**Kick-off: CNC gantry plasma and flame cutting machine, 4 m gauge**

Steel fabricators and stockholders who cut their own plate need a machine for thin sheet and heavy plate alike. They now buy two machines or send the thick work out. We will build a rail-mounted gantry cutter with one plasma torch and one oxy-fuel torch, at 60 machines a year. It is a mid-priced product: buyers compare quotes, but they also ask about downtime.

**Work**
- Plates up to 2.5 x 5 m, loaded by crane. Either torch must reach the whole plate.
- The table must carry plate up to 100 mm thick.
- Traverse at 15 m/min.
- Cut contours true within 0.5 mm per metre.
- Each torch station carries 10 kg of torch and leads.
- A torch that strikes a tipped-up part must survive without repair.

**Site**
- Floor space 9.5 x 5.5 m, on an existing concrete floor that is not flat.
- Under 5 t installed, without the plate.
- Hall at 0 to 40 °C, two shifts, with spatter, slag and grinding dust. The buyer provides fume extraction.
- Supplies: 230 V, 2 kW for motion and controls; 400 V three-phase, 22 kW for a 125 A plasma source; oxygen at 10 bar, fuel gas and compressed air.
- An operator on either side of the gantry must be able to stop it at once.

**Making it**
We are a general machine builder. We and our usual suppliers can cast, forge, mould, extrude, turn, mill, grind, cut gears, form sheet, weld, heat-treat and paint, and we buy standard motion and electrical parts. None of our milling machines takes a part as long as this gantry is wide.

Please come back with a layout, the sizing behind it, and a plain list of what is met, missed or still to be tested.

## Design

## What the plate and the crane ask for

A 5 m plate needs more than 5 m of travel, because the gantry must stand clear while the crane loads. I take 6 m, which leaves over 0.8 m between the end of a loaded plate and the parked torches. Across, the carriage travels 3.3 m. The torches stand 190 mm apart, so both reach a common 3.11 m.

Plate 100 mm thick weighs 7.7 kN/m², or 53 kN on one 3.38 x 2.03 m table module. I estimate the gantry at 1,250 kg and want 1 m/s² from it.

## Layout choices

| Choice | Taken | Rejected | Why |
|---|---|---|---|
| Rails | Own track on the floor | On the table's sides | Plate landing on the table would shift the rails |
| Long-axis drive | A motor on each truck | One side only | 1.25 kN acting 2 m off the driven rail puts 1.5 kN on guide rollers 1.65 m apart, reversing at every corner |
| Transmission | Rack and pinion | Ball screw | A 40 mm screw over 6.5 m whirls near 115 rpm: 2.3 m/min at 20 mm lead |
| Table | Dry slats | Water bath | 3.36 x 6.07 x 0.25 m of water is 5.1 t, over the mass limit alone |
| Beam | Box welded from plate | Bought hollow section | Diaphragms and cable channels must go in before the box is closed |

## Truing a track on a rough floor

Hollow-section beds, 200 x 80 mm, are anchored and grouted. At each of nine pads a side, jack screws lift the rail up to 5 mm and side screws push it up to 4 mm either way before it is clamped.

Four eccentric rollers grip the right rail's head. The left truck floats sideways: 20 °C of difference between beam and floor moves it 4,000 x 12e-6 x 20 = 1 mm. The pinion on that side must therefore follow its rack.

## Pinions without backlash

Each reducer sits on a swinging plate. A spring of 570 N, through levers of 161 and 75 mm, presses the pinion into the rack with 1.2 kN. The pinion can follow 2 mm inward and lift 4.6 mm out. It would climb out at 1.2/tan 20° = 3.3 kN of thrust. With a pinion its full 2 mm inward the spring eases to 1.0 kN, which holds 2.7 kN; peaks above that could then lift it. So the amplifiers are limited to 2 kN, which leaves a quarter for a weak spring or an easy-running reducer and is still 2.5 times the gantry's need.

| Axis | Needed | Given at rated torque |
|---|---|---|
| Gantry, each side | 0.8 kN with drag | 2.4 N m x 30 x 0.9 / 24 mm = 2.7 kN, held to 2 kN |
| Carriage | 0.2 kN | 1.27 x 30 x 0.9 / 24 mm = 1.4 kN |
| Each lifter | 0.15 kN | 0.6 kN from a 16 x 5 screw |

Even at 3.3 kN the reducer shaft sees √(3.3² + 1.2²) = 3.5 kN against 4.2 kN allowed, and 79 N m against 110. At 3,000 rpm the 48 mm pinion runs 15 m/min.

## A straight beam that no mill can take

The beam is 290 x 250 mm with 8 mm walls, so I = 107e6 mm⁴. Over 4 m it sags 0.19 mm under its own estimated 520 kg and 0.03 mm more under the carriage.

Straightness is harder. The seats for the guide rails are strips shimmed straight on the finished box, stitch-welded, then ground by 0.5 mm. They have no datum shoulder, so the rails are aligned by measurement. Two size 25 rails, 210 mm apart, carry four blocks. The cross rack lies on top with its teeth to the rear, away from spatter.

## Two torches at different heights

Plasma needs constant height control while the flame torch is parked, so each has its own lifter with 150 mm of stroke and a brake, in one housing. The plasma tip runs from 5 mm below the slat tops, for touching off on thin sheet, to 145 mm above. That clears 100 mm plate by 45 mm. The flame torch has a further 115 mm of hand setting.

The plasma torch sits in a spool on three balls in three vees, held by magnets. The plate can lift it 49 mm, a side blow tips it, and two sensors report either. The flame torch hangs on a rigid bracket; only a current limit on its lifter protects it. The plasma lifter has such a limit too, set in the height controller to 0.6 kN; at its full 1.2 kN a jammed lifter would bring the arm to about yield. The flame torch must get its own ball-and-magnet seat, with a sensor that stops the gantry and shuts the gas; the magnets have yet to be sized for its three hoses and the heat above the cut.

## A table that gets burnt

Slats of 100 x 8 mm stand loose in slots and are lifted out when worn. They rest on five combs, and these on three bearers a module. The tightest place is the 50 mm of comb left under a slot. With 1 kN a slot over 878 mm between bearers a 10 mm comb would see 171 MPa there, against 235 at yield. That leaves too little for a crane's hard landing, so the combs are 15 mm thick: 171 x 10/15 = 114 MPa, for 0.1 t more. Each bearer has a foot at mid-span; without it even an equal third of the 53 kN, spread over 3.36 m, would bring the bearer to about 235 MPa, its yield. On an uneven floor a plain foot may hang clear, so each bearer stands on three M20 levelling feet, one at mid-span and one inside each table side, and the sides hang 20 mm off the floor. The feet are set before the slats go in, and can be screwed 7 mm in or 15 mm out. The hardest loaded sees about 20 kN of a full module's 59, against 30 allowed. All of this stays unpainted, since the cutting current returns through it.

## Lines that must move

One drag chain runs outside the right rail and a second behind the beam. Oxygen and fuel hoses run in the open along the beam's back, never inside the closed box. Motor and signal cables for the carriage and the left truck lie in a channel within it.

## Materials and processes at 60 a year

Sixty sets don't repay patterns or moulds, so nearly everything starts as plate, sheet or bar.

| Pieces | Material | Process and what it asks |
|---|---|---|
| Truck, beam and table plates | S235 | Laser-cut, some bent, welded; truck axle holes reamed after welding |
| Covers, console, lifter hood | DC01, mostly 1.5 to 2 mm | Laser-cut and bent; clinch nuts where sheet is too thin to tap |
| Beds, bearers, slats | S235 sections | Sawn |
| Racks | C45 | Teeth milled, then induction-hardened |
| Wheels, axles | C45 | Turned; wheels hardened and ground |
| Pinions | 16MnCr5 | Hobbed, case-hardened |
| Carriage and lifter plates | 6061-T6 | Milled, to keep the moving mass low |
| Gas manifold, flame holder | Brass | Sawn or milled, bored |

Motors, reducers, guides, ball screws, rails, chains, levelling feet, torches, valves, CNC and plasma source are bought.

## Building and servicing it

Track first, then table, trucks, beam, carriage, lifters, console and covers; cables and hoses go in last. The beam is lowered on to the trucks, each truck is turned square about one dowel by two screws, and eight M16 screws lock each joint.

For service, a screw on each swing plate jacks the pinion out so that the gantry can be pushed. Hatches in the side covers open on the drives, axle nuts and roller nuts.

## Check against the brief

| Target | Verdict |
|---|---|
| 2.5 x 5 m plate, either torch | Met: 3.11 x 5.9 m over the table |
| 100 mm plate | Met for plate at rest: 114 of 235 MPa in the combs, 20 of 30 kN on a foot; a dropped plate is not covered. Even let go at slat height it doubles its load, and that foot sees 2 x 18 + 2 = 38 kN: it needs stronger feet, or a landing speed agreed with the buyer |
| 15 m/min | Met: 15.1 at 3,000 rpm |
| 0.5 mm per metre | To be tested |
| 10 kg a torch | Met: 0.6 kN of lift against 0.15 kN needed |
| Torch survives a strike | Plasma to be tested; a lifter jammed at 0.6 kN brings its arm to about half its yield. **Flame missed** for side blows |
| 9.5 x 5.5 m floor | Met: 8.4 x 5.0 m |
| Floor that is not flat | Met for the track up to 5 mm at its jack screws, and what the grout must take beyond that has to be set from the buyer's floor; met for the table up to 7 + 15 = 22 mm between the floor's highest and lowest spots |
| Under 5 t | Met by estimate: 4.3 t |
| 0 to 40 °C | Met for growth: 1 mm of the 2 mm the pinion can follow; console cooling to be tested |
| Two shifts in spatter and dust | To be tested; the life of racks, guides and wheels, and so the downtime, has yet to be worked out |
| 230 V, 2 kW | Met by estimate at 1 m/s²: 0.45 kW of motion, at most 0.48 kW from the 24 V supplies, plus losses; all three motors at the 2 kN limit and full speed would bring it to 2.1 kW, so the CNC must cap acceleration at that 1 m/s² |
| 400 V, 22 kW; oxygen at 10 bar | Source bought to suit; gas lines to be pressure-tested |
| Stop at once from either side | Met for reach at the desk. **Missed** at the far truck: its button is 280 + 250 = 530 mm above the floor, under the 600 mm of ISO 13850, and must move up on to the duct; stopping distance to be tested, and whether the pinions stay in their racks, as the force limit doesn't act on shorted motors: at rated torque they brake with 2.4 x 30 / 0.9 / 24 mm = 3.3 kN, over the 2.7 kN held, so brake resistors must keep them below it |
| Mid-priced | Not costed |

Weak spots still open:
- The beam is not stress-relieved, so its guide seats may move in the first months; it must be relieved before the strips go on.
- No shoulder backs the cross rack; it relies on M6 screws at 130 mm pitch, and needs dowels once aligned.
- Gantry and carriage have no holding brakes; in a stop the drives brake by shorting their motors, which can't be released until that force is limited.

The flame torch's seat, the far stop button's higher place and the brake resistors are not yet in the model below and hold up its release; the two force limits must be set before the first cut.

design.py (build123d, millimetres) builds the pieces and their assembly, and ends with product, the parts list, where each made piece names the folder of its shop programs. Its other words: bodies: what moves as one, the first standing still; joins: how the copies of a body hold; joints: a tree, each at 0 in the pose drawn; stops: copies that meet at the end of a range; couples: gears, screws, belts and cables; springs: their two ends; cables: drawn only; order: each copy with the way it comes from, and how far; show: about six seconds of the product at work; stands: false if it is held, hung or bolted down; mounted: what a wall, door or bench holds; carries: the load of its use; yearly: how many are made in a year; spec: the ratings, loads, sizes and flows of such a product; drives: what moves each axis; tools: tool points with their payload. Part 1 of 6:

FILE: design.py
"""CNC gantry plasma and flame cutter, 4 m gauge: track, slat table, gantry, carriage, twin lifter and console."""

import math

from build123d import *


UP, DOWN, RIGHT, LEFT, BACK, FRONT = (0, 0, 1), (0, 0, -1), (1, 0, 0), (-1, 0, 0), (0, 1, 0), (0, -1, 0)

# Metric screws: pitch, clearance hole, counterbore
PITCH = {3: 0.5, 4: 0.7, 5: 0.8, 6: 1, 8: 1.25, 10: 1.5, 12: 1.75, 16: 2, 20: 2.5}
CLEAR = {3: 3.4, 4: 4.5, 5: 5.5, 6: 6.6, 8: 9, 10: 11, 12: 13.5, 16: 17.5}
COUNTERBORE = {5: 10, 6: 11}
CLINCH = {4: (5.4, 7.9), 5: (6.4, 8.7)}  # clinch nuts: hole, body
LEAD_IN, GRIND = 0.5, 0.2


def grid(xs, ys, zs):
    return [(x, y, z) for x in xs for y in ys for z in zs]


def pair(half, middle=0):
    return (middle - half, middle + half)


def row(count, pitch, middle=0):
    return [middle + (k - (count - 1) / 2) * pitch for k in range(count)]


def ring(d, count, z, first=45):
    turns = [math.radians(first + 360 * k / count) for k in range(count)]
    return [(d / 2 * math.cos(t), d / 2 * math.sin(t), z) for t in turns]


def level(spots, x=None, y=None, z=None):
    """The same hole pattern on another face."""
    return [tuple(v if new is None else new for v, new in zip(spot, (x, y, z))) for spot in spots]


# Racks and pinions, 20 degree involute
MODULE, PINION_TEETH, RACK_TEETH, BACKLASH = 2, 24, 318, 0.06
TOOTH_PITCH = math.pi * MODULE
PINION_R = MODULE * PINION_TEETH / 2
MESH_R = PINION_R - BACKLASH / math.tan(math.radians(20))  # from the pitch line to a pinion that its spring holds on both flanks
SECTION = RACK_TEETH * TOOTH_PITCH  # one rack, one rail
RACK_L, RACK_H, TRACK_RACK_W, CROSS_RACK_W = 1997.5, 20, 50, 30
RACK_HOLES = row(5, 400)

# Track: origin on the floor under the middle of a rail, +x outward
GAUGE = 4000
SECTIONS = row(4, SECTION)  # 8 m of track
TRACK_MID, TRACK_HALF = 46 * TOOTH_PITCH, 2 * SECTION
BED_W, BED_H, BED_WALL, BED_R, BED_L = 200, 80, 6, 12, 4200
ANCHOR_YS, ANCHOR_D, ANCHOR_ACCESS = row(4, 1000), 14, 25  # for M12 floor anchors
PAD_W, PAD_L, PAD_T, CLAMP_X = 220, 140, 20, 64
PAD_TOP = BED_H + PAD_T
# At each pad the rail is jacked up to 5 and shimmed, and pushed up to 4 either way, before it is clamped
LEVELLER_W, LEVELLER_T, LEVEL_SCREW_X, LEVEL_SCREW_L = 60, 20, 96, 30
SIDE_LUG, SIDE_LUG_SIZE, SIDE_SCREW_Z, PUSH_SCREW_L = (66, 48), (20, 25, 40), 27, 35
RAIL_L, RAIL_H, RAIL_FOOT, RAIL_HEAD, RAIL_WEB, RAIL_LEDGE = 1998, 105, 92, 51, 11, 10  # 24 kg/m rail, GB/T 11264
RAIL_Z = PAD_TOP + LEVELLER_T
RAIL_TOP = RAIL_Z + RAIL_H
RACK_RISE = 45
WEB_HOLE_Z = RACK_RISE + RACK_H / 2
FISH_L, FISH_T, FISH_Z, FISH_HOLES = 240, 10, (29, 69), row(4, 60)
WEB_HOLES = [*RACK_HOLES, *(math.copysign(SECTION / 2, y) - y for y in FISH_HOLES)]
RACK_LINE = RAIL_WEB / 2 + TRACK_RACK_W - MODULE
CLAMP_TOE, CLAMP_HEEL, CLAMP_STEP, CLAMP_W, CLAMP_H = 27, 20, 13, 40, 25
CLAMP_RELIEF = (12, 1.5)  # it bears on heel and toe alone
CLAMP_PADS = [80 - TRACK_HALF, *row(7, SECTION / 2), TRACK_HALF - 80]
STOP_W, STOP_T, STOP_R, STOP_FACE, STOP_H, STOP_BUFFER_Z = 170, 10, 12, 80, 250, 215
GUSSET_XS = pair(44)
STOP_PAD = TRACK_HALF + STOP_FACE  # the stops butt against the rails' ends
CAM_T, CAM_L, CAM_RAMP, CAM_LEAD = 15, 120, 30, 15  # the switches trip 9 past the range, 16 or more ahead of the buffers
X_RANGE, Y_TRAVEL = (-2700, 3300), 3300

# Drag chains and their beds
CHAIN_H, CHAIN_R, CHAIN_BAND, CHAIN_BAR, CHAIN_END = 50, 140, 8, 7, 60
FLOOR_CHAIN = dict(width=150, pitch=68, lower=1900, upper=2340)
BEAM_CHAIN = dict(width=120, pitch=95, lower=1170, upper=1435)
TROUGH_X, TROUGH_W, TROUGH_H, TROUGH_LIP, TROUGH_T, TROUGH_L = 2390, 190, 70, 30, 3, 1750
TROUGH_YS = pair(TROUGH_L / 2, -2050)
TROUGH_FOOT, TROUGH_ANCHORS = (320, 40, 10), grid(pair(145), [0], [0])
FLOOR_BEND_Y = -2300
FLOOR_CHAIN_Z = TROUGH_FOOT[2] + TROUGH_T + CHAIN_H / 2
IDLER_YS, IDLER_D, IDLER_L, IDLER_SPINDLE, IDLER_SAG = (1100, 2200), 50, 170, (12, 180), 15  # beyond the trough the upper run sags on to rollers
IDLER_Z, IDLER_STAND = FLOOR_CHAIN_Z + 2 * CHAIN_R - CHAIN_H / 2 - IDLER_SAG - IDLER_D / 2, (10, 40, 260)
INLET_AT, INLET_L, INLET_T, INLET_H, INLET_XS, INLET_PITCH, UNION_D = (2600, -20), 390, 6, 60, row(5, 62), 1.5, 20  # beside the trough's end
INLET_Z = FLOOR_CHAIN_Z - TROUGH_FOOT[2]
GLANDS = {"Mains gland": (20, 24, 12), "Source gland": (32, 36, 20)}  # EN 62444: thread, spanner, cable

# Table: three modules, origin on the floor
TABLE_W, TABLE_H, TABLE_SIDE_T, TABLE_SIDE_Z = 3380, 300, 10, 20  # the sides hang clear of the floor
SLAT_T, SLAT_H, SLAT_L, SLAT_PITCH, MODULE_SLATS = 8, 100, 3340, 135, 15
MODULE_L = MODULE_SLATS * SLAT_PITCH
MODULE_YS = row(3, MODULE_L, -37)
SLAT_YS = row(MODULE_SLATS, SLAT_PITCH)
BEARER_W, BEARER_H, BEARER_WALL, BEARER_Z, BEARER_YS = 60, 100, 4, 50, row(3, 6.5 * SLAT_PITCH)
COMB_T, COMB_H, COMB_SLOT, COMB_XS = 15, 100, 9, row(5, 800)
TABLE_FOOT, TABLE_FOOT_XS = (40, 60, 25), row(3, 1650)
LEVELLING_STUD, LEVELLING_BASE, LEVELLING_HEX = (20, 50), (80, 10), (24, 8)  # 7 below the table foot, to screw in on a high floor
LINK_SIZE, LINK_Z, LINK_HOLES = (120, 50, 10), 110, pair(40)  # the links carry the cutting current from module to module
WORK_LUG, WORK_LUG_T = (TABLE_SIDE_T / 2, -250, LINK_Z), 4
WORK_SIZE, WORK_AT = (1650, 2580, 16), (-210, 800)

# Truck: origin under the middle of its box, +x outward
TRUCK_Z, TRUCK_L, TRUCK_W, TRUCK_H, TRUCK_WALL = 280, 1800, 200, 400, 10
PEDESTAL_L, PEDESTAL_H, DECK_T, DECK_R, CAP_T = 690, 555, 8, 12, 20
INSIDE = TRUCK_W / 2 - TRUCK_WALL
WHEEL_D, WHEEL_W, AXLE_D, WHEEL_YS = 280, 56, 25, pair(640)
AXLE_Z = RAIL_TOP + WHEEL_D / 2 - TRUCK_Z
WHEEL_BEARING, ROLLER_BEARING = (25, 52, 15), (20, 47, 14)  # 6205, 6204
WHEEL_SEAT = WHEEL_BEARING[1] - 0.015  # M6, for an outer ring that turns under load; the bearings have C3 play
SPACER_D, AXLE_HEAD, AXLE_FLATS, AXLE_THREAD, AXLE_END, AXLE_RELIEF = 32, (40, 8), 32, 20, TRUCK_W + 30, (16.4, (TRUCK_W - 4, TRUCK_W))
ROLLER_Y, ROLLER_Z, ROLLER_THROW, ROLLER_PLATE_T, POST_FLATS = 825, -76, 1.5, 15, 27
ROLLER_POST_D, ROLLER_TAP, STUD_D, STUD_HOLE, STUD_END, STUD_RELIEF = 32, (8, 16), 16, 16.2, 38 - ROLLER_Z, (13.2, (8 - ROLLER_Z, 12 - ROLLER_Z))
ROLLER_X = RAIL_HEAD / 2 + ROLLER_BEARING[1] / 2
SCRAPER_T, SCRAPER_W, SCRAPER_Y, SCRAPER_SET, SCRAPER_HOLDER_T = 2, 70, 886, 3, 5
SCRAPER_HOLES, BLADE_HOLES = grid(pair(22), [864], [0]), grid(pair(22), [SCRAPER_Y], [-26])
HANGER_T, BAY = 10, 140  # the drive's bay
TRUCK_SWITCH, SWITCH_CABLE_Z = (-TRUCK_W / 2, -470, 25), 105
CONSOLE_Y, CABLE_HOLE, CABLE_RUN_Z = -765, 80, 280
CABLE_WINDOW = (pair(CABLE_HOLE / 2), pair(CABLE_HOLE / 2), 10)
COVER_T, COVER_X, COVER_LOW, COVER_EAVE, COVER_RIDGE, COVER_LIP = 2, 300, 17, 335, 370, 398
COVER_LIP_HOLES = grid([TRUCK_W / 2], (-820, -450, 0, 450, 820), [388])
COVER_WALL_HOLES = grid([COVER_X], pair(450), [40])
COVER_BRACKET_T, COVER_BRACKET_HOLE = 6, 32
DRIVE_HATCH, DRIVE_HATCH_SIZE, DRIVE_HATCH_HOLES = (COVER_X, 0, 200), (260, 250), grid([0], pair(118), pair(113))
SERVICE_HATCH_AT, SERVICE_HATCH_SIZE, SERVICE_HATCH_HOLES = grid([COVER_X], pair(725), [115]), (330, 180), grid([0], pair(153), pair(35))
HATCH_LAP, CABLE_NOTCH, GAS_RISER_XS, GAS_RISER_Y = 20, (85, 125, 15), (205, 245), 370
CABLE_CLAMP, CABLE_CLAMP_SIZE, CLAMPED_D, HOSE_D, CLAMPED_ZS = (TRUCK_W / 2, -175, 200), (27, 30, 36), 8, 12, pair(10)
TRUCK_EARTH = (TRUCK_W / 2, -680, 200)
DUCT_X, DUCT_WINDOW = (106, 290), (130, 275)
FAR_STOP = (COVER_X, 700, 250)
CHAIN_SHELF_T = 10
CHAIN_SHELF_TOP = FLOOR_CHAIN_Z + 2 * CHAIN_R - CHAIN_H / 2 - TRUCK_Z

# Drive unit, three alike: origin on the pinion's axis on top of the shelf, +x away from the rack
SHELF_T, SHELF_OVER_RACK, SHELF_HOLE, SWING_STOCK, SWING_W, SWING_BORE = 12, 17, 70, 25, 80, 44
SWING_T = SWING_STOCK - GRIND  # ground on both faces, to move freely under its shoulder screws
GUARD_X, GUARD_W, GUARD_LOW, GUARD_T, GUARD_HOLES = (-18, 40), 76, -43, 2, grid([20], pair(48), [-SHELF_T])
PIVOT, PIVOT_D, PILOT_SEAT, HOLD_DOWN = (-PINION_R, -75), 12, 4, (0, 62)
SWING_LIFT, SWING_FOLLOW = 3.5, 1.5  # degrees: the pinion lifts 4.6 out of its rack, and follows it 2 inward
ROD_Y, ROD_Z, ROD_L, TAIL = 86, 13, 160, 20
DEPTH_Y, DEPTH_L, DEPTH_GAP = 113, 45, 5  # in work the depth screw stands clear of the lug; screwed in, it jacks the pinion out of its rack
LUG_X, LUG_Y, LUG_HOLES = (-46, -26), (62, 122), grid([-36], (71, 101), [0])
SPRING_D, SPRING_WIRE, SPRING_COILS, SPRING_FITTED, SPRING_FREE = 25, 4, 11, 70, 93  # 570 N, which is 1200 N at the pinion
REDUCER_D, REDUCER_L, REDUCER_PILOT, REDUCER_PCD, REDUCER_SHAFT, REDUCER_COLLAR, REDUCER_RATIO = 90, 140, 68, 80, 22, 30, 30
REDUCER_Z, REDUCER_STEP, REDUCER_SEAT = 14, REDUCER_D + 2, 7  # it stands in a step of the swing plate, 41 from the middle of the teeth
PINION_W, PINION_HUB, PINION_Z, SET_SCREW_Z, KEY_W, KEY_L, KEY_Z = 24, 38, (-39, 2), -6, 6, 32, -18
SERVO_750 = dict(flange=80, pilot=70, pcd=90, shaft=19, length=150, screw=5)
SERVO_400 = dict(flange=60, pilot=50, pcd=70, shaft=14, length=115, screw=4)
SERVO_FLANGE_T, SERVO_PLUGS = 8, (40, 12)
HUB_SCREW = (13.5, 3, REDUCER_L - 14)  # draws the reducer's slit hub shut
TRUCK_DRIVE = (RACK_LINE + MESH_R, 0, RAIL_Z + RACK_RISE + RACK_H + SHELF_OVER_RACK - TRUCK_Z)

# Beam: origin in the middle of its lower front edge
BEAM_L, BEAM_H, BEAM_D, BEAM_T = 4750, 290, 250, 8
FOOT_T, BEAM_Y = 20, 100
BEAM_Z = TRUCK_Z + PEDESTAL_H + CAP_T + FOOT_T
FOOT_Y, FOOT_ROWS, FOOT_BOLT_XS, DOWEL_D = (15, 430), (45, 385), row(4, 48), 12
HORN_L, HORN_Y = 100, 37
JACK_L, JACK_T, JACK_H, JACK_XS, JACK_Y, JACK_Z = 180, 20, 30, pair(70), 440, 12  # two screws turn each truck square about its one dowel
RIB_T, RIB_XS = 6, (-1900, -1150, -400, 400, 1150, 1900)
RIB_WINDOW, BOTTOM_WINDOW = (pair(80, BEAM_D / 2), (35, 240), 15), ([GAUGE / 2 + x for x in DUCT_WINDOW], pair(85), 15)
CHANNEL_L, CHANNEL_W, CHANNEL_H, CHANNEL_T = 2000, 128, 40, 2  # the cables lie in it, off the diaphragms' edges
GUIDE_L, GUIDE_ZS, GUIDE_HOLES = 4740, pair(105, BEAM_H / 2), row(79, 60)
STRIP_W, STRIP_STOCK, STRIP_T = 40, 15, 14.5  # shimmed straight on the welded box, stitched on and ground, as no mill takes the beam
GUIDE_25 = dict(w=23, h=22, screw=6, seat=13, block=(48, 84, 40), holes=(35, 35), tap=6, deep=8)  # HGR25, HGH25CA
GUIDE_20 = dict(w=20, h=17.5, screw=5, seat=9, block=(44, 92, 30), holes=(32, 50), tap=5, deep=6)  # HGR20, HGH20HA
RACK_STRIP_L, RACK_STRIP_Y, CROSS_RACK_LINE, CROSS_RACK_HOLE = 4020, 24, 48, -17
CROSS_RACK_XS = pair(SECTION / 2)
CROSS_RACK_HOLES = grid(row(16, 130), [CROSS_RACK_HOLE], [0])  # no shoulder backs this rack, so its screws stand close and reach to the joint
HATCH_XS, HATCH_Z, HATCH_SIZE, HATCH_T = (-800, 100, 800, 1500), 85, (300, 130), 2
HATCH_HOLES = grid(pair(138), [0], pair(53))
BEAM_SLOTS, BEAM_SLOT_Z, TOP_SLOT = ((-900, -780), (-40, 200)), (233, 278), ((-2345, -2275), (165, 225))
SHIELD_L, SHIELD_W, SHIELD_T, SHIELD_LIP, SHIELD_GAP, SHIELD_XS, SHIELD_Y = 1750, 190, 2, 18, 20, pair(885), 145
SHIELD_HOLES = grid(pair(600), pair(65), [0])
TRAY_L, TRAY_T, TRAY_W, TRAY_Z, TRAY_XS = 1600, 3, 137, 231, pair(800, 700)
TRAY_HOLES = grid(row(3, 700), [BEAM_D], [207])
BEAM_BEND_X, BEAM_CHAIN_Y = 1480, 320
# Oxygen and fuel stay in the open air: along the beam's back and up through the tray
HOSE_CLAMP_AT, TRAY_WINDOW = grid(row(4, 500, 1350), [BEAM_D], [170]), (pair(40, 20), pair(25, BEAM_CHAIN_Y), 10)
MANIFOLD_SIZE, MANIFOLD_AT, MANIFOLD_HOLES = (60, 50, 30), (370, BEAM_D, 140), grid([0], pair(17), [0])
MANIFOLD_BORE, MANIFOLD_TAP, MANIFOLD_PITCH, PORT_SEAL = 8, (12, 13), 1.5, (12.2, 16, 1.5)
MANIFOLD_PORTS = [((way[0] * MANIFOLD_SIZE[0] / 2, 0, (1 + way[2]) * MANIFOLD_SIZE[2] / 2), way) for way in (RIGHT, LEFT, UP)]
SOURCE_AT, SOURCE_SIZE, SOURCE_CAP, SOURCE_HANDLE = (-1620, 540, 265), (570, 274, 445), 25, 100
SOURCE_HOLES, SOURCE_SHELF, SOURCE_BRACKET_T = grid(pair(230), pair(100), [0]), (640, 300, 5), 8

# Carriage: origin on the back of its plate, midway between the guide rails
CARRIAGE_W, CARRIAGE_T, CARRIAGE_Z = 210, 16, (-170, 356)
DRIVE_OFFSET = 15
CARRIAGE_X = -8 * TOOTH_PITCH - DRIVE_OFFSET
CARRIAGE_Y = BEAM_Y - STRIP_T - GUIDE_25["block"][2]
CARRIAGE_MID = BEAM_Z + BEAM_H / 2
BLOCK_SPOTS = grid(pair(60), [0], pair(105))
CROSS_DRIVE = (DRIVE_OFFSET, BEAM_Y + CROSS_RACK_LINE + MESH_R - CARRIAGE_Y, BEAM_H / 2 + STRIP_T + RACK_H + SHELF_OVER_RACK)
CROSS_SHELF_L, CROSS_SHELF_MID = 205, CROSS_DRIVE[2] - SHELF_T / 2
CROSS_SHELF_HOLES = grid((-85, -30, 30, 85), [0], [CROSS_SHELF_MID])
CROSS_SWITCH = (-CARRIAGE_W / 2, 180, CROSS_SHELF_MID)
SWITCH_T, SWITCH_REACH, SWITCH_TRIP, SWITCH_HOLES = 20, 32, 3, pair(10)
CHAIN_ARM_T, CHAIN_ARM_HOLES = 10, grid((66, 94), [-CARRIAGE_T / 2], [CARRIAGE_Z[1]])
VALVE_XS, VALVE_Z, VALVE_PLATE_T, VALVE_HOLES = row(3, 57), 502, 5, pair(14)
VALVE_PLATE_HOLES = grid(pair(18), [0], [335])
COIL_AT, COIL_HOLES, COIL_OUTLET = (-CARRIAGE_W / 2, -CARRIAGE_T / 2, 305), pair(45), (-14, 22)
JUNCTION_AT, JUNCTION_SIZE, JUNCTION_HOLES = (-68, 0, 285), (68, 26, 88), pair(52)
SOCKET_XS, SOCKET_ZS, SOCKET_L, TRUNK_GLAND = row(3, 22), row(4, 20), 8, (-20, 16, JUNCTION_SIZE[2] / 2)

# Twin lifter: origin at the foot of the back plate's front face, which looks to -y
LIFTER_Z, LIFTER_W, LIFTER_H, LIFTER_T, LIFTER_D, LIFTER_XS = -215, 124, 590, 12, 112, pair(31)
LIFTER_HOLES = [(0, 0, 58), (0, 0, 305), *grid(pair(52), [0], [380])]
STROKE, LOWEST, PLASMA_LIFT = 150, 23, 50
LIFT_RAIL_L, LIFT_RAIL_Z, LIFT_RAIL_HOLES = 280, 158, row(5, 60)
SCREW_Y, SCREW_D, SCREW_LEAD, CROSS_PLATE_D, CROSS_PLATE_XS = -55, 16, 5, 78, row(3, 50)
FOOT_PLATE, THRUST_PLATE, MOTOR_PLATE = (0, 15), (320, 350), (406, 418)
THRUST_BEARING, FLOAT_BEARING = (12, 28, 8), (10, 26, 8)  # 6001, 6000
THRUST_SEAT, THRUST_BORE, FLOAT_SEAT = (THRUST_BEARING[1], 2 * THRUST_BEARING[2]), THRUST_BEARING[1] - 4, (FLOAT_BEARING[1], FLOAT_BEARING[2] + 1)
CAP_PLATE_T, CAP_HOLES = 3, grid(row(3, 52), pair(15, SCREW_Y), [THRUST_PLATE[1]])
COUPLING_Z, GEARMOTOR_D, GEARMOTOR_L, GEARMOTOR_PILOT, GEARMOTOR_PCD = 370, 52, 150, 32, 42
SADDLE_W, SADDLE_Y, SADDLE_H, SADDLE_BLOCK_Z, SADDLE_SEAT = 50, (-80, -GUIDE_20["block"][2]), 120, 47, 15
NUT_D, NUT_FLANGE, NUT_PCD, NUT_FLANGE_T, NUT_L = 28, 48, 38, 10, 32  # SFU1605
SADDLE_BORE, NUT_SEAT = SCREW_D + 2, (NUT_D, NUT_L + 1)
RAM_T, RAM_Z, RAM_HOLES = 25, (-193, 105), grid(pair(17), [SADDLE_Y[0]], (47, 90))
RAM_END_HOLES, RAM_END_TAP = grid(pair(12.5), [SADDLE_Y[0] - RAM_T / 2], [RAM_Z[0]]), (12, 23)
END_SENSE, END_OVERRUN, BLOCK_CAP = 13, 2, 12  # a switch's eye lies END_SENSE above its screw; the block's steel reaches it END_OVERRUN past the stroke
END_SWITCHES = grid(pair(58), [0], pair(STROKE / 2 + GUIDE_20["block"][1] / 2 - BLOCK_CAP + END_OVERRUN, LOWEST + STROKE / 2 + SADDLE_BLOCK_Z - END_SENSE))
END_SPACER = (3.2, 6, 5)  # lifts a switch's whole face in front of the block's steel
HOOD_T, HOOD_HOLES = 1.5, grid([LIFTER_W / 2], [LIFTER_T / 2], (40, 250, 550))
LID_T, LID_HOLES, GROMMET_D = 3, grid(pair(40), [LIFTER_T / 2], [LIFTER_H]), 22

# Torches: each stands TORCH_OUT to the side of its ram
TORCH_OUT, TORCH_Y, ARM_T = 64, -265, 10
PLASMA_D, PLASMA_L, PLASMA_DROP = 50, 422, 330
SPOOL_D, SPOOL_FLANGE, SPOOL_WAIST, SPOOL_SEAT, SPOOL_H, ARM_BORE = 110, 12, 66, 62, 95, 72
COLLAR_D, COLLAR_H, COLLAR_SCREW_L = 96, 35, 16
SEAT_PCD, BALL_D, BALL_SUNK, VEE_DEEP, MAGNET_D, MAGNET_T, SENSOR_GAP, SENSOR_LS = 90, 8, 5, 4, 15, 6, 1.2, (40, 135)
BALL_Z = ARM_T - VEE_DEEP + BALL_D / math.sqrt(2)
SPOOL_Z = BALL_Z + BALL_D / 2 - BALL_SUNK
FLOAT = SPOOL_H - COLLAR_H - SPOOL_Z
BALL_POCKET, MAGNET_POCKET = BALL_D + 0.05, MAGNET_D + 0.1  # with room for the glue
FLAME_D, FLAME_POST_SIZE, FLAME_POST_Y, FLAME_FLANGE_T = 32, (25, 40, 105), -128, 12
HOLDER_W, HOLDER_Y, HOLDER_H, HOLDER_HOLES = 56, (-28, 46), 65, grid(pair(22), [-22], [0])  # the screws' heads stand beside the lowered torch's head
KNOB_MODULE, KNOB_TEETH, KNOB_Z, TORCH_RACK_LINE, TORCH_RACK_W = 1, 18, -32, 20, 6
KNOB_Y = TORCH_RACK_LINE + KNOB_MODULE * KNOB_TEETH / 2
KNOB_BORES, KNOB_STEP, KNOB_FACE, KNOB_D, KNOB_SHOULDER = (21, 10), 8, 10, 36, HOLDER_W / 2 + 0.1
KNOB_ENDS, KNOB_NECK, KNOB_GROOVE = (-KNOB_SHOULDER - 14, KNOB_SHOULDER + 5), (14, (-18, -KNOB_FACE / 2)), (8, (KNOB_SHOULDER, KNOB_SHOULDER + 1.05))
FLAME_SET, BARREL_END, IGNITER_X, IGNITER_D = (-90, 25), -108, 100, 14

# Console: origin on top of its post
CONSOLE_Z, CONSOLE_W, CONSOLE_H, CONSOLE_FRONT, CONSOLE_BACK, CONSOLE_T = 970, 490, 730, -35, 295, 2
KNEE_Z, DESK_L, DESK_ANGLE, CONSOLE_FLOOR_T = 142, 285, 15, 8
NOSE = (CONSOLE_FRONT - DESK_L * math.cos(math.radians(DESK_ANGLE)), KNEE_Z - DESK_L * math.sin(math.radians(DESK_ANGLE)))
CONSOLE_IN = CONSOLE_W / 2 - CONSOLE_T
POST_W, POST_WALL, FLANGE_W, FLANGE_T, FLANGE_HOLES = 100, 5, 200, 12, grid(pair(75), pair(75), [0])
POST_L = CONSOLE_Z - FLANGE_T - TRUCK_Z - TRUCK_H
CNC_Z, CNC_SIZE, CNC_T, CNC_CUT, CNC_HOLES = 430, (430, 550), 8, (380, 500), grid(pair(204), [0], row(3, 264))
SCREEN_SIZE, SCREEN_Z, KEY_SIZE, KEY_PITCH = (375, 300), 90, 22, 26
KEY_GROUPS = ((-82, -195, 3, 5), (25, -150, 4, 2), (12, -222, 3, 2), (135, -190, 3, 5), (-150, -195, 1, 4), (72, -222, 1, 2))
PANEL_SIZE, PANEL_T, PANEL_CUT, PANEL_HOLES = (440, 240), 2, (404, 200), grid(pair(211), pair(110), [0])
BUTTONS = [*grid((-153, -109), (50, -30), [0]), *grid((70, 114), (65, 12, -40), [0]), (26, -40, 0)]
STOP_BUTTON = (172, 45, 0)
THC_SIZE, THC_HOLES, THC_CABLE = (225, 50, 80), grid(pair(90), [37], [0]), (0, 90, CONSOLE_H)
DOOR_Z, DOOR_SIZE, DOOR_CUT, DOOR_T = 365, (464, 684), (420, 640), 1.5
DOOR_HOLES = grid(pair(222), [CONSOLE_BACK], row(3, 300, DOOR_Z))
GASKET_T, DOOR_GAP = 3, 2
FAN_SIZE, FAN_BORE, FAN_T, FAN_HOLES = 120, 115, 25, grid(pair(52.5), [0], pair(52.5))
VENT_AT, GRILLE_W, GRILLE_T, MAT_T = grid([0], [CONSOLE_BACK], (125, 600)), 130, 8, 5  # the fan blows in at the lower one
MAIN_SWITCH, MAIN_SWITCH_BLOCK, SWITCH_KEY = (CONSOLE_W / 2, 200, 110), (50, 55), (3.2, 13)  # on the far side; IEC 60947-5-1 hole with its keyway
CHASSIS_Y, CHASSIS_T, CHASSIS_Z = 48, 3, (170, 700)
AMPLIFIERS, AMPLIFIER_HOLES, AMPLIFIER_PLUG_X = grid(row(3, 70, -80), [CHASSIS_Y], [280]), pair(88), 16
FILTER_AT, FILTER_HOLES, EARTH_SCREW = (110, CHASSIS_Y, 280), pair(53), (-195, CHASSIS_Y, 350)
EARTH_WASHER, EARTH_LUG_T, DOOR_EARTH = (4.3, 8, 0.5), 0.8, (-190, CONSOLE_BACK, 560)
LIMITER_AT, LIMITER_SIZE, LIMITER_HOLES = (-160, CHASSIS_Y, 620), (45, 30, 70), pair(43)
DIN_Z, DIN_L, DIN_HOLES = 460, 410, pair(180)
BOARD_Z, BOARD_SIZE, BOARD_T, BOARD_HOLES, STANDOFF_D, STANDOFF_L = 610, (190, 100), 1.6, grid(row(3, 90), pair(45), [0]), 4.2, 12
RELAY_XS, BOARD_SUPPLY, BOARD_INPUTS = row(8, 21), (-74, -33), (30, -33)
BOARD_OUTPUTS = [(x, 32) for x in RELAY_XS[:-1]]  # Phoenix MSTB plugs

# Where the sub-assemblies stand; the left track and truck are the right ones turned half round
TRACKS = [Pos(0, TRACK_MID) * Rot(0, 0, turn) * Pos(GAUGE / 2) for turn in (0, 180)]
TRUCKS = [Rot(0, 0, turn) * Pos(GAUGE / 2, 0, TRUCK_Z) for turn in (0, 180)]
PEDESTALS = [Pos(side * GAUGE / 2, 0, BEAM_Z - FOOT_T) for side in (1, -1)]
MODULES = [Pos(0, y) for y in MODULE_YS]
BEAM = Pos(0, BEAM_Y, BEAM_Z)
CARRIAGE = Pos(CARRIAGE_X, CARRIAGE_Y, CARRIAGE_MID)
CROSS_SHELF = Pos(CROSS_DRIVE) * Rot(0, 0, 90)
DRIVES = [*(truck * Pos(TRUCK_DRIVE) for truck in TRUCKS), CARRIAGE * CROSS_SHELF]
WHEELS = [truck * Pos(0, y, AXLE_Z) * Rot(0, 90, 0) for truck in TRUCKS for y in WHEEL_YS]
ENDS = [Rot(0, 0, turn) for turn in (0, 180)]
ON_BACK = Rot(-90, 0, 0)  # stands a piece on a face that looks to +y
ROLLERS = [TRUCKS[0] * end * Pos(x, ROLLER_Y - ROLLER_THROW, ROLLER_Z) for end in ENDS for x in pair(ROLLER_X)]
LIFTER = CARRIAGE * Pos(0, -CARRIAGE_T - LIFTER_T, LIFTER_Z)
SLIDES = [LIFTER * Pos(LIFTER_XS[1], 0, LOWEST + PLASMA_LIFT), LIFTER * Pos(LIFTER_XS[0], 0, LOWEST + STROKE)]
SPINDLES = [LIFTER * Pos(x, SCREW_Y) for x in LIFTER_XS[::-1]]
PLASMA = SLIDES[0] * Pos(TORCH_OUT, TORCH_Y, RAM_Z[0] - ARM_T)
FLAME = SLIDES[1] * Pos(-TORCH_OUT, TORCH_Y, RAM_Z[0] - FLAME_FLANGE_T - FLAME_POST_SIZE[2] - ARM_T)
CONSOLE = Pos(GAUGE / 2, CONSOLE_Y, CONSOLE_Z)
DESK = Pos(0, CONSOLE_FRONT, KNEE_Z) * Rot(DESK_ANGLE, 0, 0) * Pos(0, -DESK_L / 2)
CNC = CONSOLE * Pos(0, CONSOLE_FRONT, CNC_Z)
BOARD = Pos(0, CHASSIS_Y - CHASSIS_T + STANDOFF_L, BOARD_Z) * ON_BACK
SOURCE = BEAM * Pos(SOURCE_AT)
FLOOR_LOOP = Pos(TROUGH_X, FLOOR_BEND_Y, FLOOR_CHAIN_Z) * Rot(0, 0, -90)
BEAM_LOOP = BEAM * Pos(BEAM_BEND_X, BEAM_CHAIN_Y, TRAY_Z + CHAIN_H / 2)


# ---------------------------------------------------------------- features

def facing(spot, way):
    """A place whose +z points along way."""
    return Location(Plane(origin=spot, z_dir=way))


def moved(place, spots):
    return [tuple((place * Pos(spot)).position) for spot in spots]


def patterns(spots, pattern):
    return [tuple(Vector(spot) + Vector(hole)) for spot in spots for hole in pattern]


def block(x, y, z, mode=Mode.ADD):
    with Locations((min(x), min(y), min(z))):
        Box(abs(x[1] - x[0]), abs(y[1] - y[0]), abs(z[1] - z[0]), align=(Align.MIN,) * 3, mode=mode)


def bosses(spots, way, d, length, mode=Mode.ADD):
    with Locations(*(facing(spot, way) for spot in spots)):
        Cylinder(d / 2, length, align=(Align.CENTER, Align.CENTER, Align.MIN), mode=mode)


def holes(spots, way, d, depth):
    bosses(spots, way, d, depth, Mode.SUBTRACT)


def tapped(spots, way, size, depth, pitch=None):
    """Blind threads, drilled three pitches deeper."""
    pitch = pitch or PITCH[size]
    holes(spots, way, size, depth)
    holes(spots, way, round(size - pitch, 1), depth + 3 * pitch)


def counterbored(spots, way, size, depth, seat):
    """Through holes for cap screws whose heads bear on seat mm of metal."""
    holes(spots, way, CLEAR[size], depth)
    holes(spots, way, COUNTERBORE[size], depth - seat)


def seats(spots, way, d, depth):
    """Bored seats with a lead-in."""
    holes(spots, way, d, depth)
    with Locations(*(facing(spot, way) for spot in spots)):
        Cone(d / 2 + LEAD_IN, d / 2, LEAD_IN, align=(Align.CENTER, Align.CENTER, Align.MIN), mode=Mode.SUBTRACT)


def outline(corners):
    """A sketch through corners (u, v), or (u, v, radius) where they are rounded."""
    area = sum(a[0] * b[1] - b[0] * a[1] for a, b in zip(corners, [*corners[1:], corners[0]]))
    corners = list(corners if area > 0 else corners[::-1])
    points, bends = [Vector(c[:2]) for c in corners], []
    for before, corner, after, given in zip([points[-1], *points], points, [*points[1:], points[0]], corners):
        if len(given) > 2 and given[2]:
            a, b = (before - corner).normalized(), (after - corner).normalized()
            half = math.acos(a.dot(b)) / 2
            reach = given[2] / math.tan(half)
            bends.append([corner + a * reach, corner + (a + b).normalized() * given[2] * (1 / math.sin(half) - 1), corner + b * reach])
        else:
            bends.append([corner])
    edges = []
    for bend, following in zip(bends, [*bends[1:], bends[0]]):
        if len(bend) > 1:
            edges.append(Edge.make_three_point_arc(*bend))
        if (following[0] - bend[-1]).length > 1e-6:
            edges.append(Edge.make_line(bend[-1], following[0]))
    return Face(Wire(edges))


def oblong(u, v, radius=0):
    return outline([(u[0], v[0], radius), (u[1], v[0], radius), (u[1], v[1], radius), (u[0], v[1], radius)])


def beside(path, t):
    """The line that runs t to the left of a path."""
    ways = [(Vector(b) - Vector(a)).normalized() for a, b in zip(path, path[1:])]
    lefts = [Vector(-w.Y, w.X) for w in (ways[0], *ways, ways[-1])]
    return [tuple(Vector(p) + (a + b) * t / (1 + a.dot(b)))[:2] for p, a, b in zip(path, lefts, lefts[1:])]


def rounded(path, left, right):
    """A path with the radius left at its left turns and right at its right turns."""
    turns = [(Vector(b) - Vector(a)).cross(Vector(c) - Vector(b)).Z for a, b, c in zip(path, path[1:], path[2:])]
    return [path[0], *((*p, left if turn > 0 else right) for p, turn in zip(path[1:], turns)), path[-1]]


def folded(path, t, r):
    """The section of sheet t thick, bent to an inside radius r; the metal lies left of the path."""
    return outline(rounded(path, r + t, r) + rounded(beside(path, t), r, r + t)[::-1])


def along_x(sketch, x, mode=Mode.ADD):
    extrude(Plane.YZ.offset(min(x)) * sketch, abs(x[1] - x[0]), dir=RIGHT, mode=mode)


def along_y(sketch, y, mode=Mode.ADD):
    extrude(Plane.XZ.offset(-min(y)) * sketch, abs(y[1] - y[0]), dir=BACK, mode=mode)


def along_z(sketch, z, mode=Mode.ADD):
    extrude(Plane.XY.offset(min(z)) * sketch, abs(z[1] - z[0]), dir=UP, mode=mode)


def turned(profile, mode=Mode.ADD):
    """A body of revolution about z through (radius, z)."""
    revolve(Plane.XZ * outline(profile), Axis.Z, mode=mode)


def sleeve(bore, d, length, edge=LEAD_IN):
    a, b = bore / 2, d / 2
    return [(a + edge, 0), (b - edge, 0), (b, edge), (b, length - edge), (b - edge, length), (a + edge, length), (a, length - edge), (a, edge)]


def hexagon(across, z, mode=Mode.ADD):
    along_z(outline([c[:2] for c in ring(across / math.cos(math.pi / 6), 6, 0, 0)]), z, mode)


def flats(across, z):
    for side in (1, -1):
        block((side * across / 2, side * across), pair(across), z, Mode.SUBTRACT)


def hollow_section(w, h, wall, r):
    with BuildSketch() as sketch:
        RectangleRounded(w, h, r)
        RectangleRounded(w - 2 * wall, h - 2 * wall, r - wall, mode=Mode.SUBTRACT)
    return sketch.sketch


def gear(module, teeth):
    """A spur gear's section, with a tooth on +x."""
    pitch, angle = module * teeth / 2, math.radians(20)
    base, root, tip = pitch * math.cos(angle), pitch - 1.25 * module, pitch + module
    involute = lambda r: math.tan(a := math.acos(min(base / r, 1))) - a
    half = lambda r: (math.pi * module - 2 * BACKLASH) / (4 * pitch) + involute(pitch) - involute(r)
    spot = lambda k, r, side: (r * math.cos(t := 2 * math.pi * k / teeth + side * half(r)), r * math.sin(t))
    edges = []
    for k in range(teeth):
        for side in (-1, 1):
            edges += [Edge.make_line(spot(k, root, side), spot(k, base, side)), Edge.make_three_point_arc(*(spot(k, r, side) for r in (base, pitch, tip)))]
        edges += [Edge.make_line(spot(k, tip, -1), spot(k, tip, 1)), Edge.make_line(spot(k, root, 1), spot(k + 1, root, -1))]
    return Face(Wire(edges))


def rack(module, length, back):
    """A rack's outline along u, with a gap at u = 0 and its pitch line at v = 0."""
    pitch, lean = math.pi * module, math.tan(math.radians(20))
    half = pitch / 4 - BACKLASH / 2
    flank = [(-half - 1.25 * module * lean, -1.25 * module), (-half + module * lean, module)]
    tooth = flank + [(-u, v) for u, v in flank[::-1]]
    teeth = [(u + middle, v) for middle in row(round(length / pitch), pitch) for u, v in tooth]
    return outline([(-length / 2, -back), (-length / 2, -1.25 * module), *teeth, (length / 2, -1.25 * module), (length / 2, -back)])


def chain_holes(run):
    """The screws in a drag chain's end link, in the frame of its loop."""
    return lambda chain: grid([CHAIN_END / 2 - chain[run]], pair(chain["width"] / 4), [2 * CHAIN_R * (run == "upper") - CHAIN_H / 2])


fixed_end, moving_end = chain_holes("lower"), chain_holes("upper")


# ---------------------------------------------------------------- track

def make_bed():
    with BuildPart() as bed:
        along_y(Pos(0, BED_H / 2) * hollow_section(BED_W, BED_H, BED_WALL, BED_R), pair(BED_L / 2))
        holes(grid([0], ANCHOR_YS, [0]), UP, ANCHOR_D, BED_WALL)
        holes(grid([0], ANCHOR_YS, [BED_H]), DOWN, ANCHOR_ACCESS, BED_WALL)
    return bed.part


def make_rail_pad():
    with BuildPart() as pad:
        along_z(oblong(pair(PAD_W / 2), pair(PAD_L / 2), 5), (0, PAD_T))
        holes(grid(pair(CLAMP_X), [0], [0]), UP, 12, PAD_T)
    return pad.part


def make_levelling_plate():
    with BuildPart() as plate:
        block(pair(PAD_W / 2), pair(LEVELLER_W / 2), (0, LEVELLER_T))
        holes(grid(pair(CLAMP_X), [0], [0]), UP, CLEAR[12], LEVELLER_T)
        holes(grid(pair(LEVEL_SCREW_X), [0], [0]), UP, 10, LEVELLER_T)
    return plate.part


def make_side_lug():
    thick, wide, high = SIDE_LUG_SIZE
    with BuildPart() as lug:
        block(pair(thick / 2), pair(wide / 2), (0, high))
        holes([(thick / 2, 0, SIDE_SCREW_Z)], LEFT, 10, thick)
    return lug.part


def make_fishplate():
    """Lies on the web's inner face; its screws go on into both racks."""
    with BuildPart() as plate:
        block((-FISH_T, 0), pair(FISH_L / 2), FISH_Z)
        holes(grid([0], FISH_HOLES, [WEB_HOLE_Z]), LEFT, CLEAR[8], FISH_T)
    return plate.part


def make_rail_clamp():
    with BuildPart() as clamp:
        block((-CLAMP_TOE, CLAMP_HEEL), pair(CLAMP_W / 2), (0, CLAMP_H))
        block((-CLAMP_TOE, -CLAMP_STEP), pair(CLAMP_W / 2), (0, RAIL_LEDGE), Mode.SUBTRACT)
        block((-CLAMP_STEP, CLAMP_RELIEF[0]), pair(CLAMP_W / 2), (0, CLAMP_RELIEF[1]), Mode.SUBTRACT)
        holes([(0, 0, 0)], UP, CLEAR[12], CLAMP_H)
    return clamp.part


def make_rail():
    half = [(RAIL_FOOT / 2, 0), (RAIL_FOOT / 2, RAIL_LEDGE), (32, RAIL_LEDGE), (RAIL_WEB / 2, 20, 8), (RAIL_WEB / 2, 74, 5), (RAIL_HEAD / 2, 79), (RAIL_HEAD / 2, RAIL_H, 2)]
    with BuildPart() as rail:
        along_y(outline(half + [(-c[0], *c[1:]) for c in half[::-1]]), pair(RAIL_L / 2))
        holes(grid([-RAIL_WEB / 2], WEB_HOLES, [WEB_HOLE_Z]), RIGHT, CLEAR[8], RAIL_WEB)
    return rail.part


def make_track_rack():
    back = TRACK_RACK_W - MODULE
    with BuildPart() as bar:
        along_z(rack(MODULE, RACK_L, back), (0, RACK_H))
        tapped(grid(WEB_HOLES, [-back], [RACK_H / 2]), BACK, 8, 17)
    return bar.part


def make_end_stop():
    with BuildPart() as stop:
        along_x(folded([(-55, 0), (STOP_FACE, 0), (STOP_FACE, STOP_H)], STOP_T, STOP_R), pair(STOP_W / 2))
        for side in (1, -1):
            along_y(outline([(side * STOP_W / 2, 110), (side * STOP_W / 2, STOP_H), (side * 55, STOP_H)]), (STOP_FACE - STOP_T, STOP_FACE), Mode.SUBTRACT)
        holes(grid(pair(CLAMP_X), [0], [0]), UP, CLEAR[12], STOP_T)
        holes([(0, STOP_FACE, STOP_BUFFER_Z)], FRONT, 10, STOP_T)
    return stop.part


def make_stop_gusset():
    back, corner = STOP_FACE - STOP_T, STOP_R + 2
    with BuildPart() as gusset:
        along_x(outline([(-50, STOP_T), (back - corner, STOP_T), (back, STOP_T + corner), (back, STOP_H - 10), (back - 15, STOP_H - 10), (-50, STOP_T + 15)]), pair(STOP_T / 2))
    return gusset.part


def cam(height):
    """Trips a plunger switch; its ramp starts at u = 0."""
    with BuildPart() as plate:
        along_z(outline([(0, -height), (CAM_L, -height), (CAM_L, -8), (CAM_L - CAM_RAMP, 0), (CAM_RAMP, 0), (0, -8)]), pair(CAM_T / 2))
    return plate.part


TRACK_CAM_TOP = TRUCK_Z + TRUCK_SWITCH[2] - SWITCH_REACH + SWITCH_TRIP
BEAM_CAM_H = CROSS_SHELF_MID - SWITCH_REACH + SWITCH_TRIP - BEAM_H / 2


def make_track_cam():
    return cam(TRACK_CAM_TOP - 25)


def make_left_track_cam():
    """Stands on its bed, under the switch inside the left truck."""
    return cam(TRACK_CAM_TOP - BED_H)


def make_beam_cam():
    return cam(BEAM_CAM_H)


def make_trough():
    side, lip, top = TROUGH_W / 2 + TROUGH_T, TROUGH_W / 2 + TROUGH_T + TROUGH_LIP, TROUGH_H - TROUGH_T
    with BuildPart() as trough:
        along_y(folded([(-lip, top), (-side, top), (-side, 0), (side, 0), (side, top), (lip, top)], TROUGH_T, TROUGH_T), pair(TROUGH_L / 2))
        holes(level(moved(Pos(-TROUGH_X, -TROUGH_YS[1]) * FLOOR_LOOP, fixed_end(FLOOR_CHAIN)), z=0), UP, CLINCH[5][0], TROUGH_T)
    return trough.part


def make_trough_foot():
    with BuildPart() as foot:
        block(pair(TROUGH_FOOT[0] / 2), pair(TROUGH_FOOT[1] / 2), (0, TROUGH_FOOT[2]))
        holes(TROUGH_ANCHORS, UP, CLEAR[10], TROUGH_FOOT[2])
    return foot.part


def make_idler_stand():
    thick, wide, high = IDLER_STAND
    with BuildPart() as stand:
        block((0, thick), pair(wide / 2), (0, high))
        holes([(0, 0, IDLER_Z - TROUGH_FOOT[2])], RIGHT, CLEAR[8], thick)
    return stand.part


IDLER_ENDS = [((0, 0, z), way) for z, way in zip(pair(IDLER_SPINDLE[1] / 2), (UP, DOWN))]


def make_idler_spindle():
    with BuildPart() as spindle:
        Cylinder(IDLER_SPINDLE[0] / 2, IDLER_SPINDLE[1])
        for end, way in IDLER_ENDS:
            holes([end], way, 8, 15)
    return spindle.part


def make_chain_idler():
    with BuildPart() as idler:  # its tube and bearings are drawn as one
        turned(sleeve(IDLER_SPINDLE[0] + 0.1, IDLER_D, IDLER_L))
    return idler.part


def make_inlet_plate():
    half, threads = INLET_L / 2, [size for size, _, _ in GLANDS.values()] + [UNION_D] * 3
    with BuildPart() as plate:
        along_y(outline([(-half, 0), (half, 0), (half, INLET_H, 10), (-half, INLET_H, 10)]), pair(INLET_T / 2))
        for x, size in zip(INLET_XS, threads):
            holes([(x, -INLET_T / 2, INLET_Z)], BACK, size, INLET_T)
    return plate.part


def make_gland(size, across, cable):
    with BuildPart() as gland:
        turned([(0, -8), (size / 2, -8), (size / 2, 28, 3), (0, 28)])
        for z in ((0, 5), (10, 22)):
            hexagon(across, z)
        holes([(0, 0, -8)], UP, cable, 36)
    return gland.part


def make_inlet_fitting():
    """The unions for air, oxygen and fuel, the last with a left-hand thread, are drawn alike."""
    with BuildPart() as fitting:
        hexagon(24, (0, 10))
        turned([(4, -24), (9, -24), (9, -12), (10, -12), (10, 14), (8, 14), (8, 30), (9, 32), (7, 36), (4, 36)])
        holes([(0, 0, 0)], UP, 8, 10)
    return fitting.part


def drag_chain(width, pitch, lower, upper, moving):
    """One run of a drag chain whose bend lies about (0, 0, CHAIN_R); the links' pins are left out."""
    def link(s):
        turn = min(max((s - lower) / CHAIN_R, 0), math.pi)
        u = min(s - lower, 0) - max(s - lower - math.pi * CHAIN_R, 0) + CHAIN_R * math.sin(turn)
        return Pos(u, CHAIN_R * (1 - math.cos(turn))) * Rot(0, 0, math.degrees(turn))

    half, length = CHAIN_H / 2, lower + math.pi * CHAIN_R + upper
    links = row(int((length - 2 * CHAIN_END) / pitch), pitch, length / 2)
    spot = lambda s, v: tuple((link(s) * Pos(0, v)).position)[:2]
    edge = lambda v: [spot(0, v), *(spot(s + u, v * high) for s in links[:-1] for u, high in ((0, 1), (pitch / 2 - 6, 1), (pitch / 2, 0.7), (pitch / 2 + 6, 1))), spot(length, v)]
    run = oblong(pair(length), (half + 1.1, 3 * CHAIN_R) if moving else (-half, half + 1))
    windows = [link(s) * oblong(pair(0.27 * pitch), pair(6)) for s in links]
    band = Face(outline(edge(half) + edge(-half)[::-1]).outer_wire(), [w.outer_wire() for w in windows]) & run
    bars = [link(s) * oblong(pair(0.17 * pitch), (side * (half - CHAIN_BAR), side * (half - 3))) for s in links for side in (1, -1)]
    bars = [bar for bar in bars if (bar.bounding_box().min.Y > half + 1.1 if moving else bar.bounding_box().max.Y < half + 1)]
    end, floor = (-upper, 2 * CHAIN_R - half) if moving else (-lower, -half)
    with BuildPart() as chain:
        extrude([Plane.XZ.offset(y) * band.faces().sort_by(SortBy.AREA)[-1] for y in (width / 2, CHAIN_BAND - width / 2)], CHAIN_BAND, dir=BACK)
        extrude([Plane.XZ.offset(width / 2 - CHAIN_BAND) * bar for bar in (*bars, oblong((end, end + CHAIN_END), (floor, floor + CHAIN_BAR)))], width - 2 * CHAIN_BAND, dir=BACK)
        holes((moving_end if moving else fixed_end)(dict(width=width, lower=lower, upper=upper)), UP, CLEAR[5], CHAIN_BAR)
    return chain.part


def make_floor_chain_fixed_run():
    return drag_chain(**FLOOR_CHAIN, moving=False)


def make_floor_chain_moving_run():
    return drag_chain(**FLOOR_CHAIN, moving=True)


def make_beam_chain_fixed_run():
    return drag_chain(**BEAM_CHAIN, moving=False)


def make_beam_chain_moving_run():
    return drag_chain(**BEAM_CHAIN, moving=True)


# ---------------------------------------------------------------- table

def make_table_side():
    with BuildPart() as side:
        along_x(oblong(pair(MODULE_L / 2 - 1), (TABLE_SIDE_Z, TABLE_H)), pair(TABLE_SIDE_T / 2))
        for a, b in zip(BEARER_YS, BEARER_YS[1:]):
            along_x(outline([(a + 110, 0), (a + 150, 40, 20), (b - 150, 40, 20), (b - 110, 0)]), pair(TABLE_SIDE_T / 2), Mode.SUBTRACT)  # fork slots
        holes([WORK_LUG, *grid([TABLE_SIDE_T / 2], pair(MODULE_L / 2 - LINK_HOLES[1]), [LINK_Z])], LEFT, 10, TABLE_SIDE_T)
    return side.part


def make_table_link():
    with BuildPart() as link:
        along_z(oblong(pair(LINK_SIZE[0] / 2), pair(LINK_SIZE[1] / 2), 8), (0, LINK_SIZE[2]))
        holes(grid(LINK_HOLES, [0], [0]), UP, CLEAR[10], LINK_SIZE[2])
    return link.part


def make_work_lug(screw):
    with BuildPart() as lug:  # DIN 46235, 35 mm2
        along_z(oblong((-12, 22), pair(10), 4), (0, WORK_LUG_T))
        bosses([(18, 0, 8)], RIGHT, 15, 30)
        holes([(0, 0, 0)], UP, screw + 0.5, WORK_LUG_T)
    return lug.part


def make_bearer():
    with BuildPart() as bearer:
        along_x(Pos(0, BEARER_H / 2) * hollow_section(BEARER_W, BEARER_H, BEARER_WALL, 2 * BEARER_WALL), pair(TABLE_W / 2 - TABLE_SIDE_T))
        holes(grid(pair(1500), [0], [0]), UP, 6, BEARER_WALL)  # vents
        holes(grid(TABLE_FOOT_XS, [0], [0]), UP, LEVELLING_STUD[0] + 2, BEARER_WALL)  # the levelling feet's studs rise into it
    return bearer.part


def make_table_foot():
    with BuildPart() as foot:
        long, wide, high = TABLE_FOOT
        block(pair(long / 2), pair(wide / 2), (BEARER_Z - high, BEARER_Z))
        holes([(0, 0, BEARER_Z - high)], UP, LEVELLING_STUD[0], high)
    return foot.part


def make_levelling_foot():
    """Stands on the floor; its base and stud are drawn as one."""
    (d, length), (base, thick), (across, high) = LEVELLING_STUD, LEVELLING_BASE, LEVELLING_HEX
    top = thick + high + length
    with BuildPart() as foot:
        turned([(0, 0), (base / 2, 0), (base / 2, thick, 2), (d / 2, thick), (d / 2, top - 1), (d / 2 - 1, top), (0, top)])
        hexagon(across, (thick, thick + high))
    return foot.part

def make_comb():
    seat = TABLE_H - SLAT_H - BEARER_Z - BEARER_H
    with BuildSketch() as slots:
        with Locations(*((y, 0) for y in SLAT_YS)):
            add(outline([(-COMB_SLOT / 2, seat), (COMB_SLOT / 2, seat), (COMB_SLOT / 2, COMB_H - 4), (COMB_SLOT / 2 + 4, COMB_H), (-COMB_SLOT / 2 - 4, COMB_H), (-COMB_SLOT / 2, COMB_H - 4)]))
    with BuildPart() as comb:
        along_x(oblong(pair(MODULE_L / 2 - 1), (0, COMB_H)), pair(COMB_T / 2))
        along_x(slots.sketch, pair(COMB_T / 2), Mode.SUBTRACT)
    return comb.part


def make_slat():
    with BuildPart() as slat:
        block(pair(SLAT_L / 2), pair(SLAT_T / 2), (0, SLAT_H))
    return slat.part


def make_work_plate():
    with BuildPart() as plate:
        block(pair(WORK_SIZE[0] / 2), pair(WORK_SIZE[1] / 2), (0, WORK_SIZE[2]))
    return plate.part


# ---------------------------------------------------------------- trucks

DECK_PATH = [(TRUCK_L / 2, 0), (TRUCK_L / 2, TRUCK_H), (PEDESTAL_L / 2, TRUCK_H), (PEDESTAL_L / 2, PEDESTAL_H)]


def truck_wall(x):
    half = rounded(DECK_PATH, DECK_R + DECK_T, DECK_R)
    along_x(outline(half + [(-c[0], *c[1:]) for c in half[::-1]]), x)
    holes(grid([min(x)], WHEEL_YS, [AXLE_Z]), RIGHT, AXLE_D, TRUCK_WALL)


def make_truck_inner_wall():
    with BuildPart() as wall:
        truck_wall((-TRUCK_W / 2, -INSIDE))
        holes(patterns([TRUCK_SWITCH], grid([0], SWITCH_HOLES, [0])), RIGHT, 4, TRUCK_WALL)
        holes(patterns([TRUCK_SWITCH], [(0, 0, SWITCH_CABLE_Z)]), RIGHT, GROMMET_D, TRUCK_WALL)
    return wall.part


def make_truck_outer_wall():
    x = (INSIDE, TRUCK_W / 2)
    with BuildPart() as wall:
        truck_wall(x)
        along_x(outline([(-BAY, 0), (BAY, 0), (BAY, 330, 30), (-BAY, 330, 30)]), x, Mode.SUBTRACT)
        for side in (1, -1):
            along_x(oblong(pair(45, side * ROLLER_Y), (25, 120), 15), x, Mode.SUBTRACT)  # for the spanner
            along_x(oblong(pair(CABLE_HOLE / 2, side * CONSOLE_Y), pair(CABLE_HOLE / 2, CABLE_RUN_Z), 10), x, Mode.SUBTRACT)
        holes(COVER_LIP_HOLES, LEFT, 5, TRUCK_WALL)
        holes([CABLE_CLAMP], LEFT, 6, TRUCK_WALL)
        holes([TRUCK_EARTH], LEFT, 4, TRUCK_WALL)
    return wall.part


def make_deck():
    with BuildPart() as deck:
        along_x(folded(DECK_PATH, DECK_T, DECK_R), pair(INSIDE))
    return deck.part


def make_console_deck():
    with BuildPart() as deck:
        add(make_deck())
        along_z(oblong(pair(CABLE_HOLE / 2), pair(CABLE_HOLE / 2, -CONSOLE_Y), 10), (TRUCK_H - DECK_T, TRUCK_H), Mode.SUBTRACT)
    return deck.part


def make_hanger():
    low, y = TRUCK_DRIVE[2], pair(HANGER_T / 2)
    with BuildPart() as hanger:
        along_y(outline([(32, low), (135, low), (TRUCK_W / 2, 0), (INSIDE, 0), (INSIDE, PEDESTAL_H), (-INSIDE, PEDESTAL_H), (-INSIDE, 0), (32, 0, 8)]), y)
        along_y(oblong(pair(50), (120, 440), 45), y, Mode.SUBTRACT)
    return hanger.part


def make_pedestal_cap():
    with BuildPart() as cap:
        block(pair(TRUCK_W / 2), (-PEDESTAL_L / 2, JACK_Y + JACK_T + 15), (-CAP_T, 0))
        holes(grid(FOOT_BOLT_XS, FOOT_ROWS, [0]), DOWN, 16, CAP_T)
        holes([(0, FOOT_ROWS[0], 0)], DOWN, DOWEL_D, CAP_T)
    return cap.part


def make_jack_lug():
    with BuildPart() as lug:
        block(pair(JACK_L / 2), (0, JACK_T), (0, JACK_H))
        holes(grid(JACK_XS, [0], [JACK_Z]), BACK, 10, JACK_T)
    return lug.part


def make_roller_plate():
    with BuildPart() as plate:
        block(pair(INSIDE), (ROLLER_Y - 35, TRUCK_L / 2 - DECK_T), (0, ROLLER_PLATE_T))
        holes(grid(pair(ROLLER_X), [ROLLER_Y], [0]), UP, STUD_HOLE, ROLLER_PLATE_T)
        holes(SCRAPER_HOLES, UP, 5, ROLLER_PLATE_T)
    return plate.part


def make_scraper_holder():
    with BuildPart() as holder:
        along_x(folded([(SCRAPER_Y, -40), (SCRAPER_Y, 0), (SCRAPER_HOLES[0][1] - 10, 0)], SCRAPER_HOLDER_T, SCRAPER_HOLDER_T), pair(SCRAPER_W / 2))
        holes(SCRAPER_HOLES, DOWN, CLEAR[5], SCRAPER_HOLDER_T)
        holes(BLADE_HOLES, FRONT, 5, SCRAPER_HOLDER_T)
    return holder.part


def make_scraper():
    """Its slots let it be set 0.3 over the rail."""
    y = (SCRAPER_Y, SCRAPER_Y + SCRAPER_T)
    with BuildSketch() as slots:
        with Locations(*((x, z) for x, _, z in BLADE_HOLES)):
            SlotCenterToCenter(2 * SCRAPER_SET, CLEAR[5], rotation=90)
    with BuildPart() as scraper:
        along_y(oblong(pair(SCRAPER_W / 2), (RAIL_TOP - TRUCK_Z + 0.3, -14), 3), y)
        along_y(slots.sketch, y, Mode.SUBTRACT)
    return scraper.part


def make_cable_clamp(d):
    out, long, high = CABLE_CLAMP_SIZE
    with BuildPart() as clamp:  # DIN 3015-3; its halves and cover plate are drawn as one
        block((0, out), pair(long / 2), pair(high / 2))
        holes(grid([out / 2], [-long / 2], CLAMPED_ZS), BACK, d, long)
        holes([(0, 0, 0)], RIGHT, CLEAR[6], out)
    return clamp.part


def make_edge_trim(u, v, radius, t):
    """Lines an opening in a plate that lies between z = 0 and t."""
    grown = lambda by: oblong((u[0] - by, u[1] + by), (v[0] - by, v[1] + by), radius + by)
    with BuildPart() as trim:
        along_z(grown(0), (0, t))
        for z in ((-2, 0), (t, t + 2)):
            along_z(grown(1.5), z)
        along_z(grown(-2), (-2, t + 2), Mode.SUBTRACT)
    return trim.part


def wheel_profile():
    rim, half, seat, deep = WHEEL_D / 2, WHEEL_W / 2, WHEEL_SEAT / 2, WHEEL_BEARING[2]
    side = [(seat - 3, half - deep), (seat, half - deep), (seat, half - LEAD_IN), (seat + LEAD_IN, half), (rim - 2, half), (rim, half - 2)]
    return side + [(r, -z) for r, z in side[::-1]]


def make_wheel():
    with BuildPart() as wheel:
        turned(wheel_profile())
    return wheel.part


def relief(d, z):
    """The floor of a groove, for a turned profile."""
    return [(d / 2, z[0]), (d / 2, z[1])]
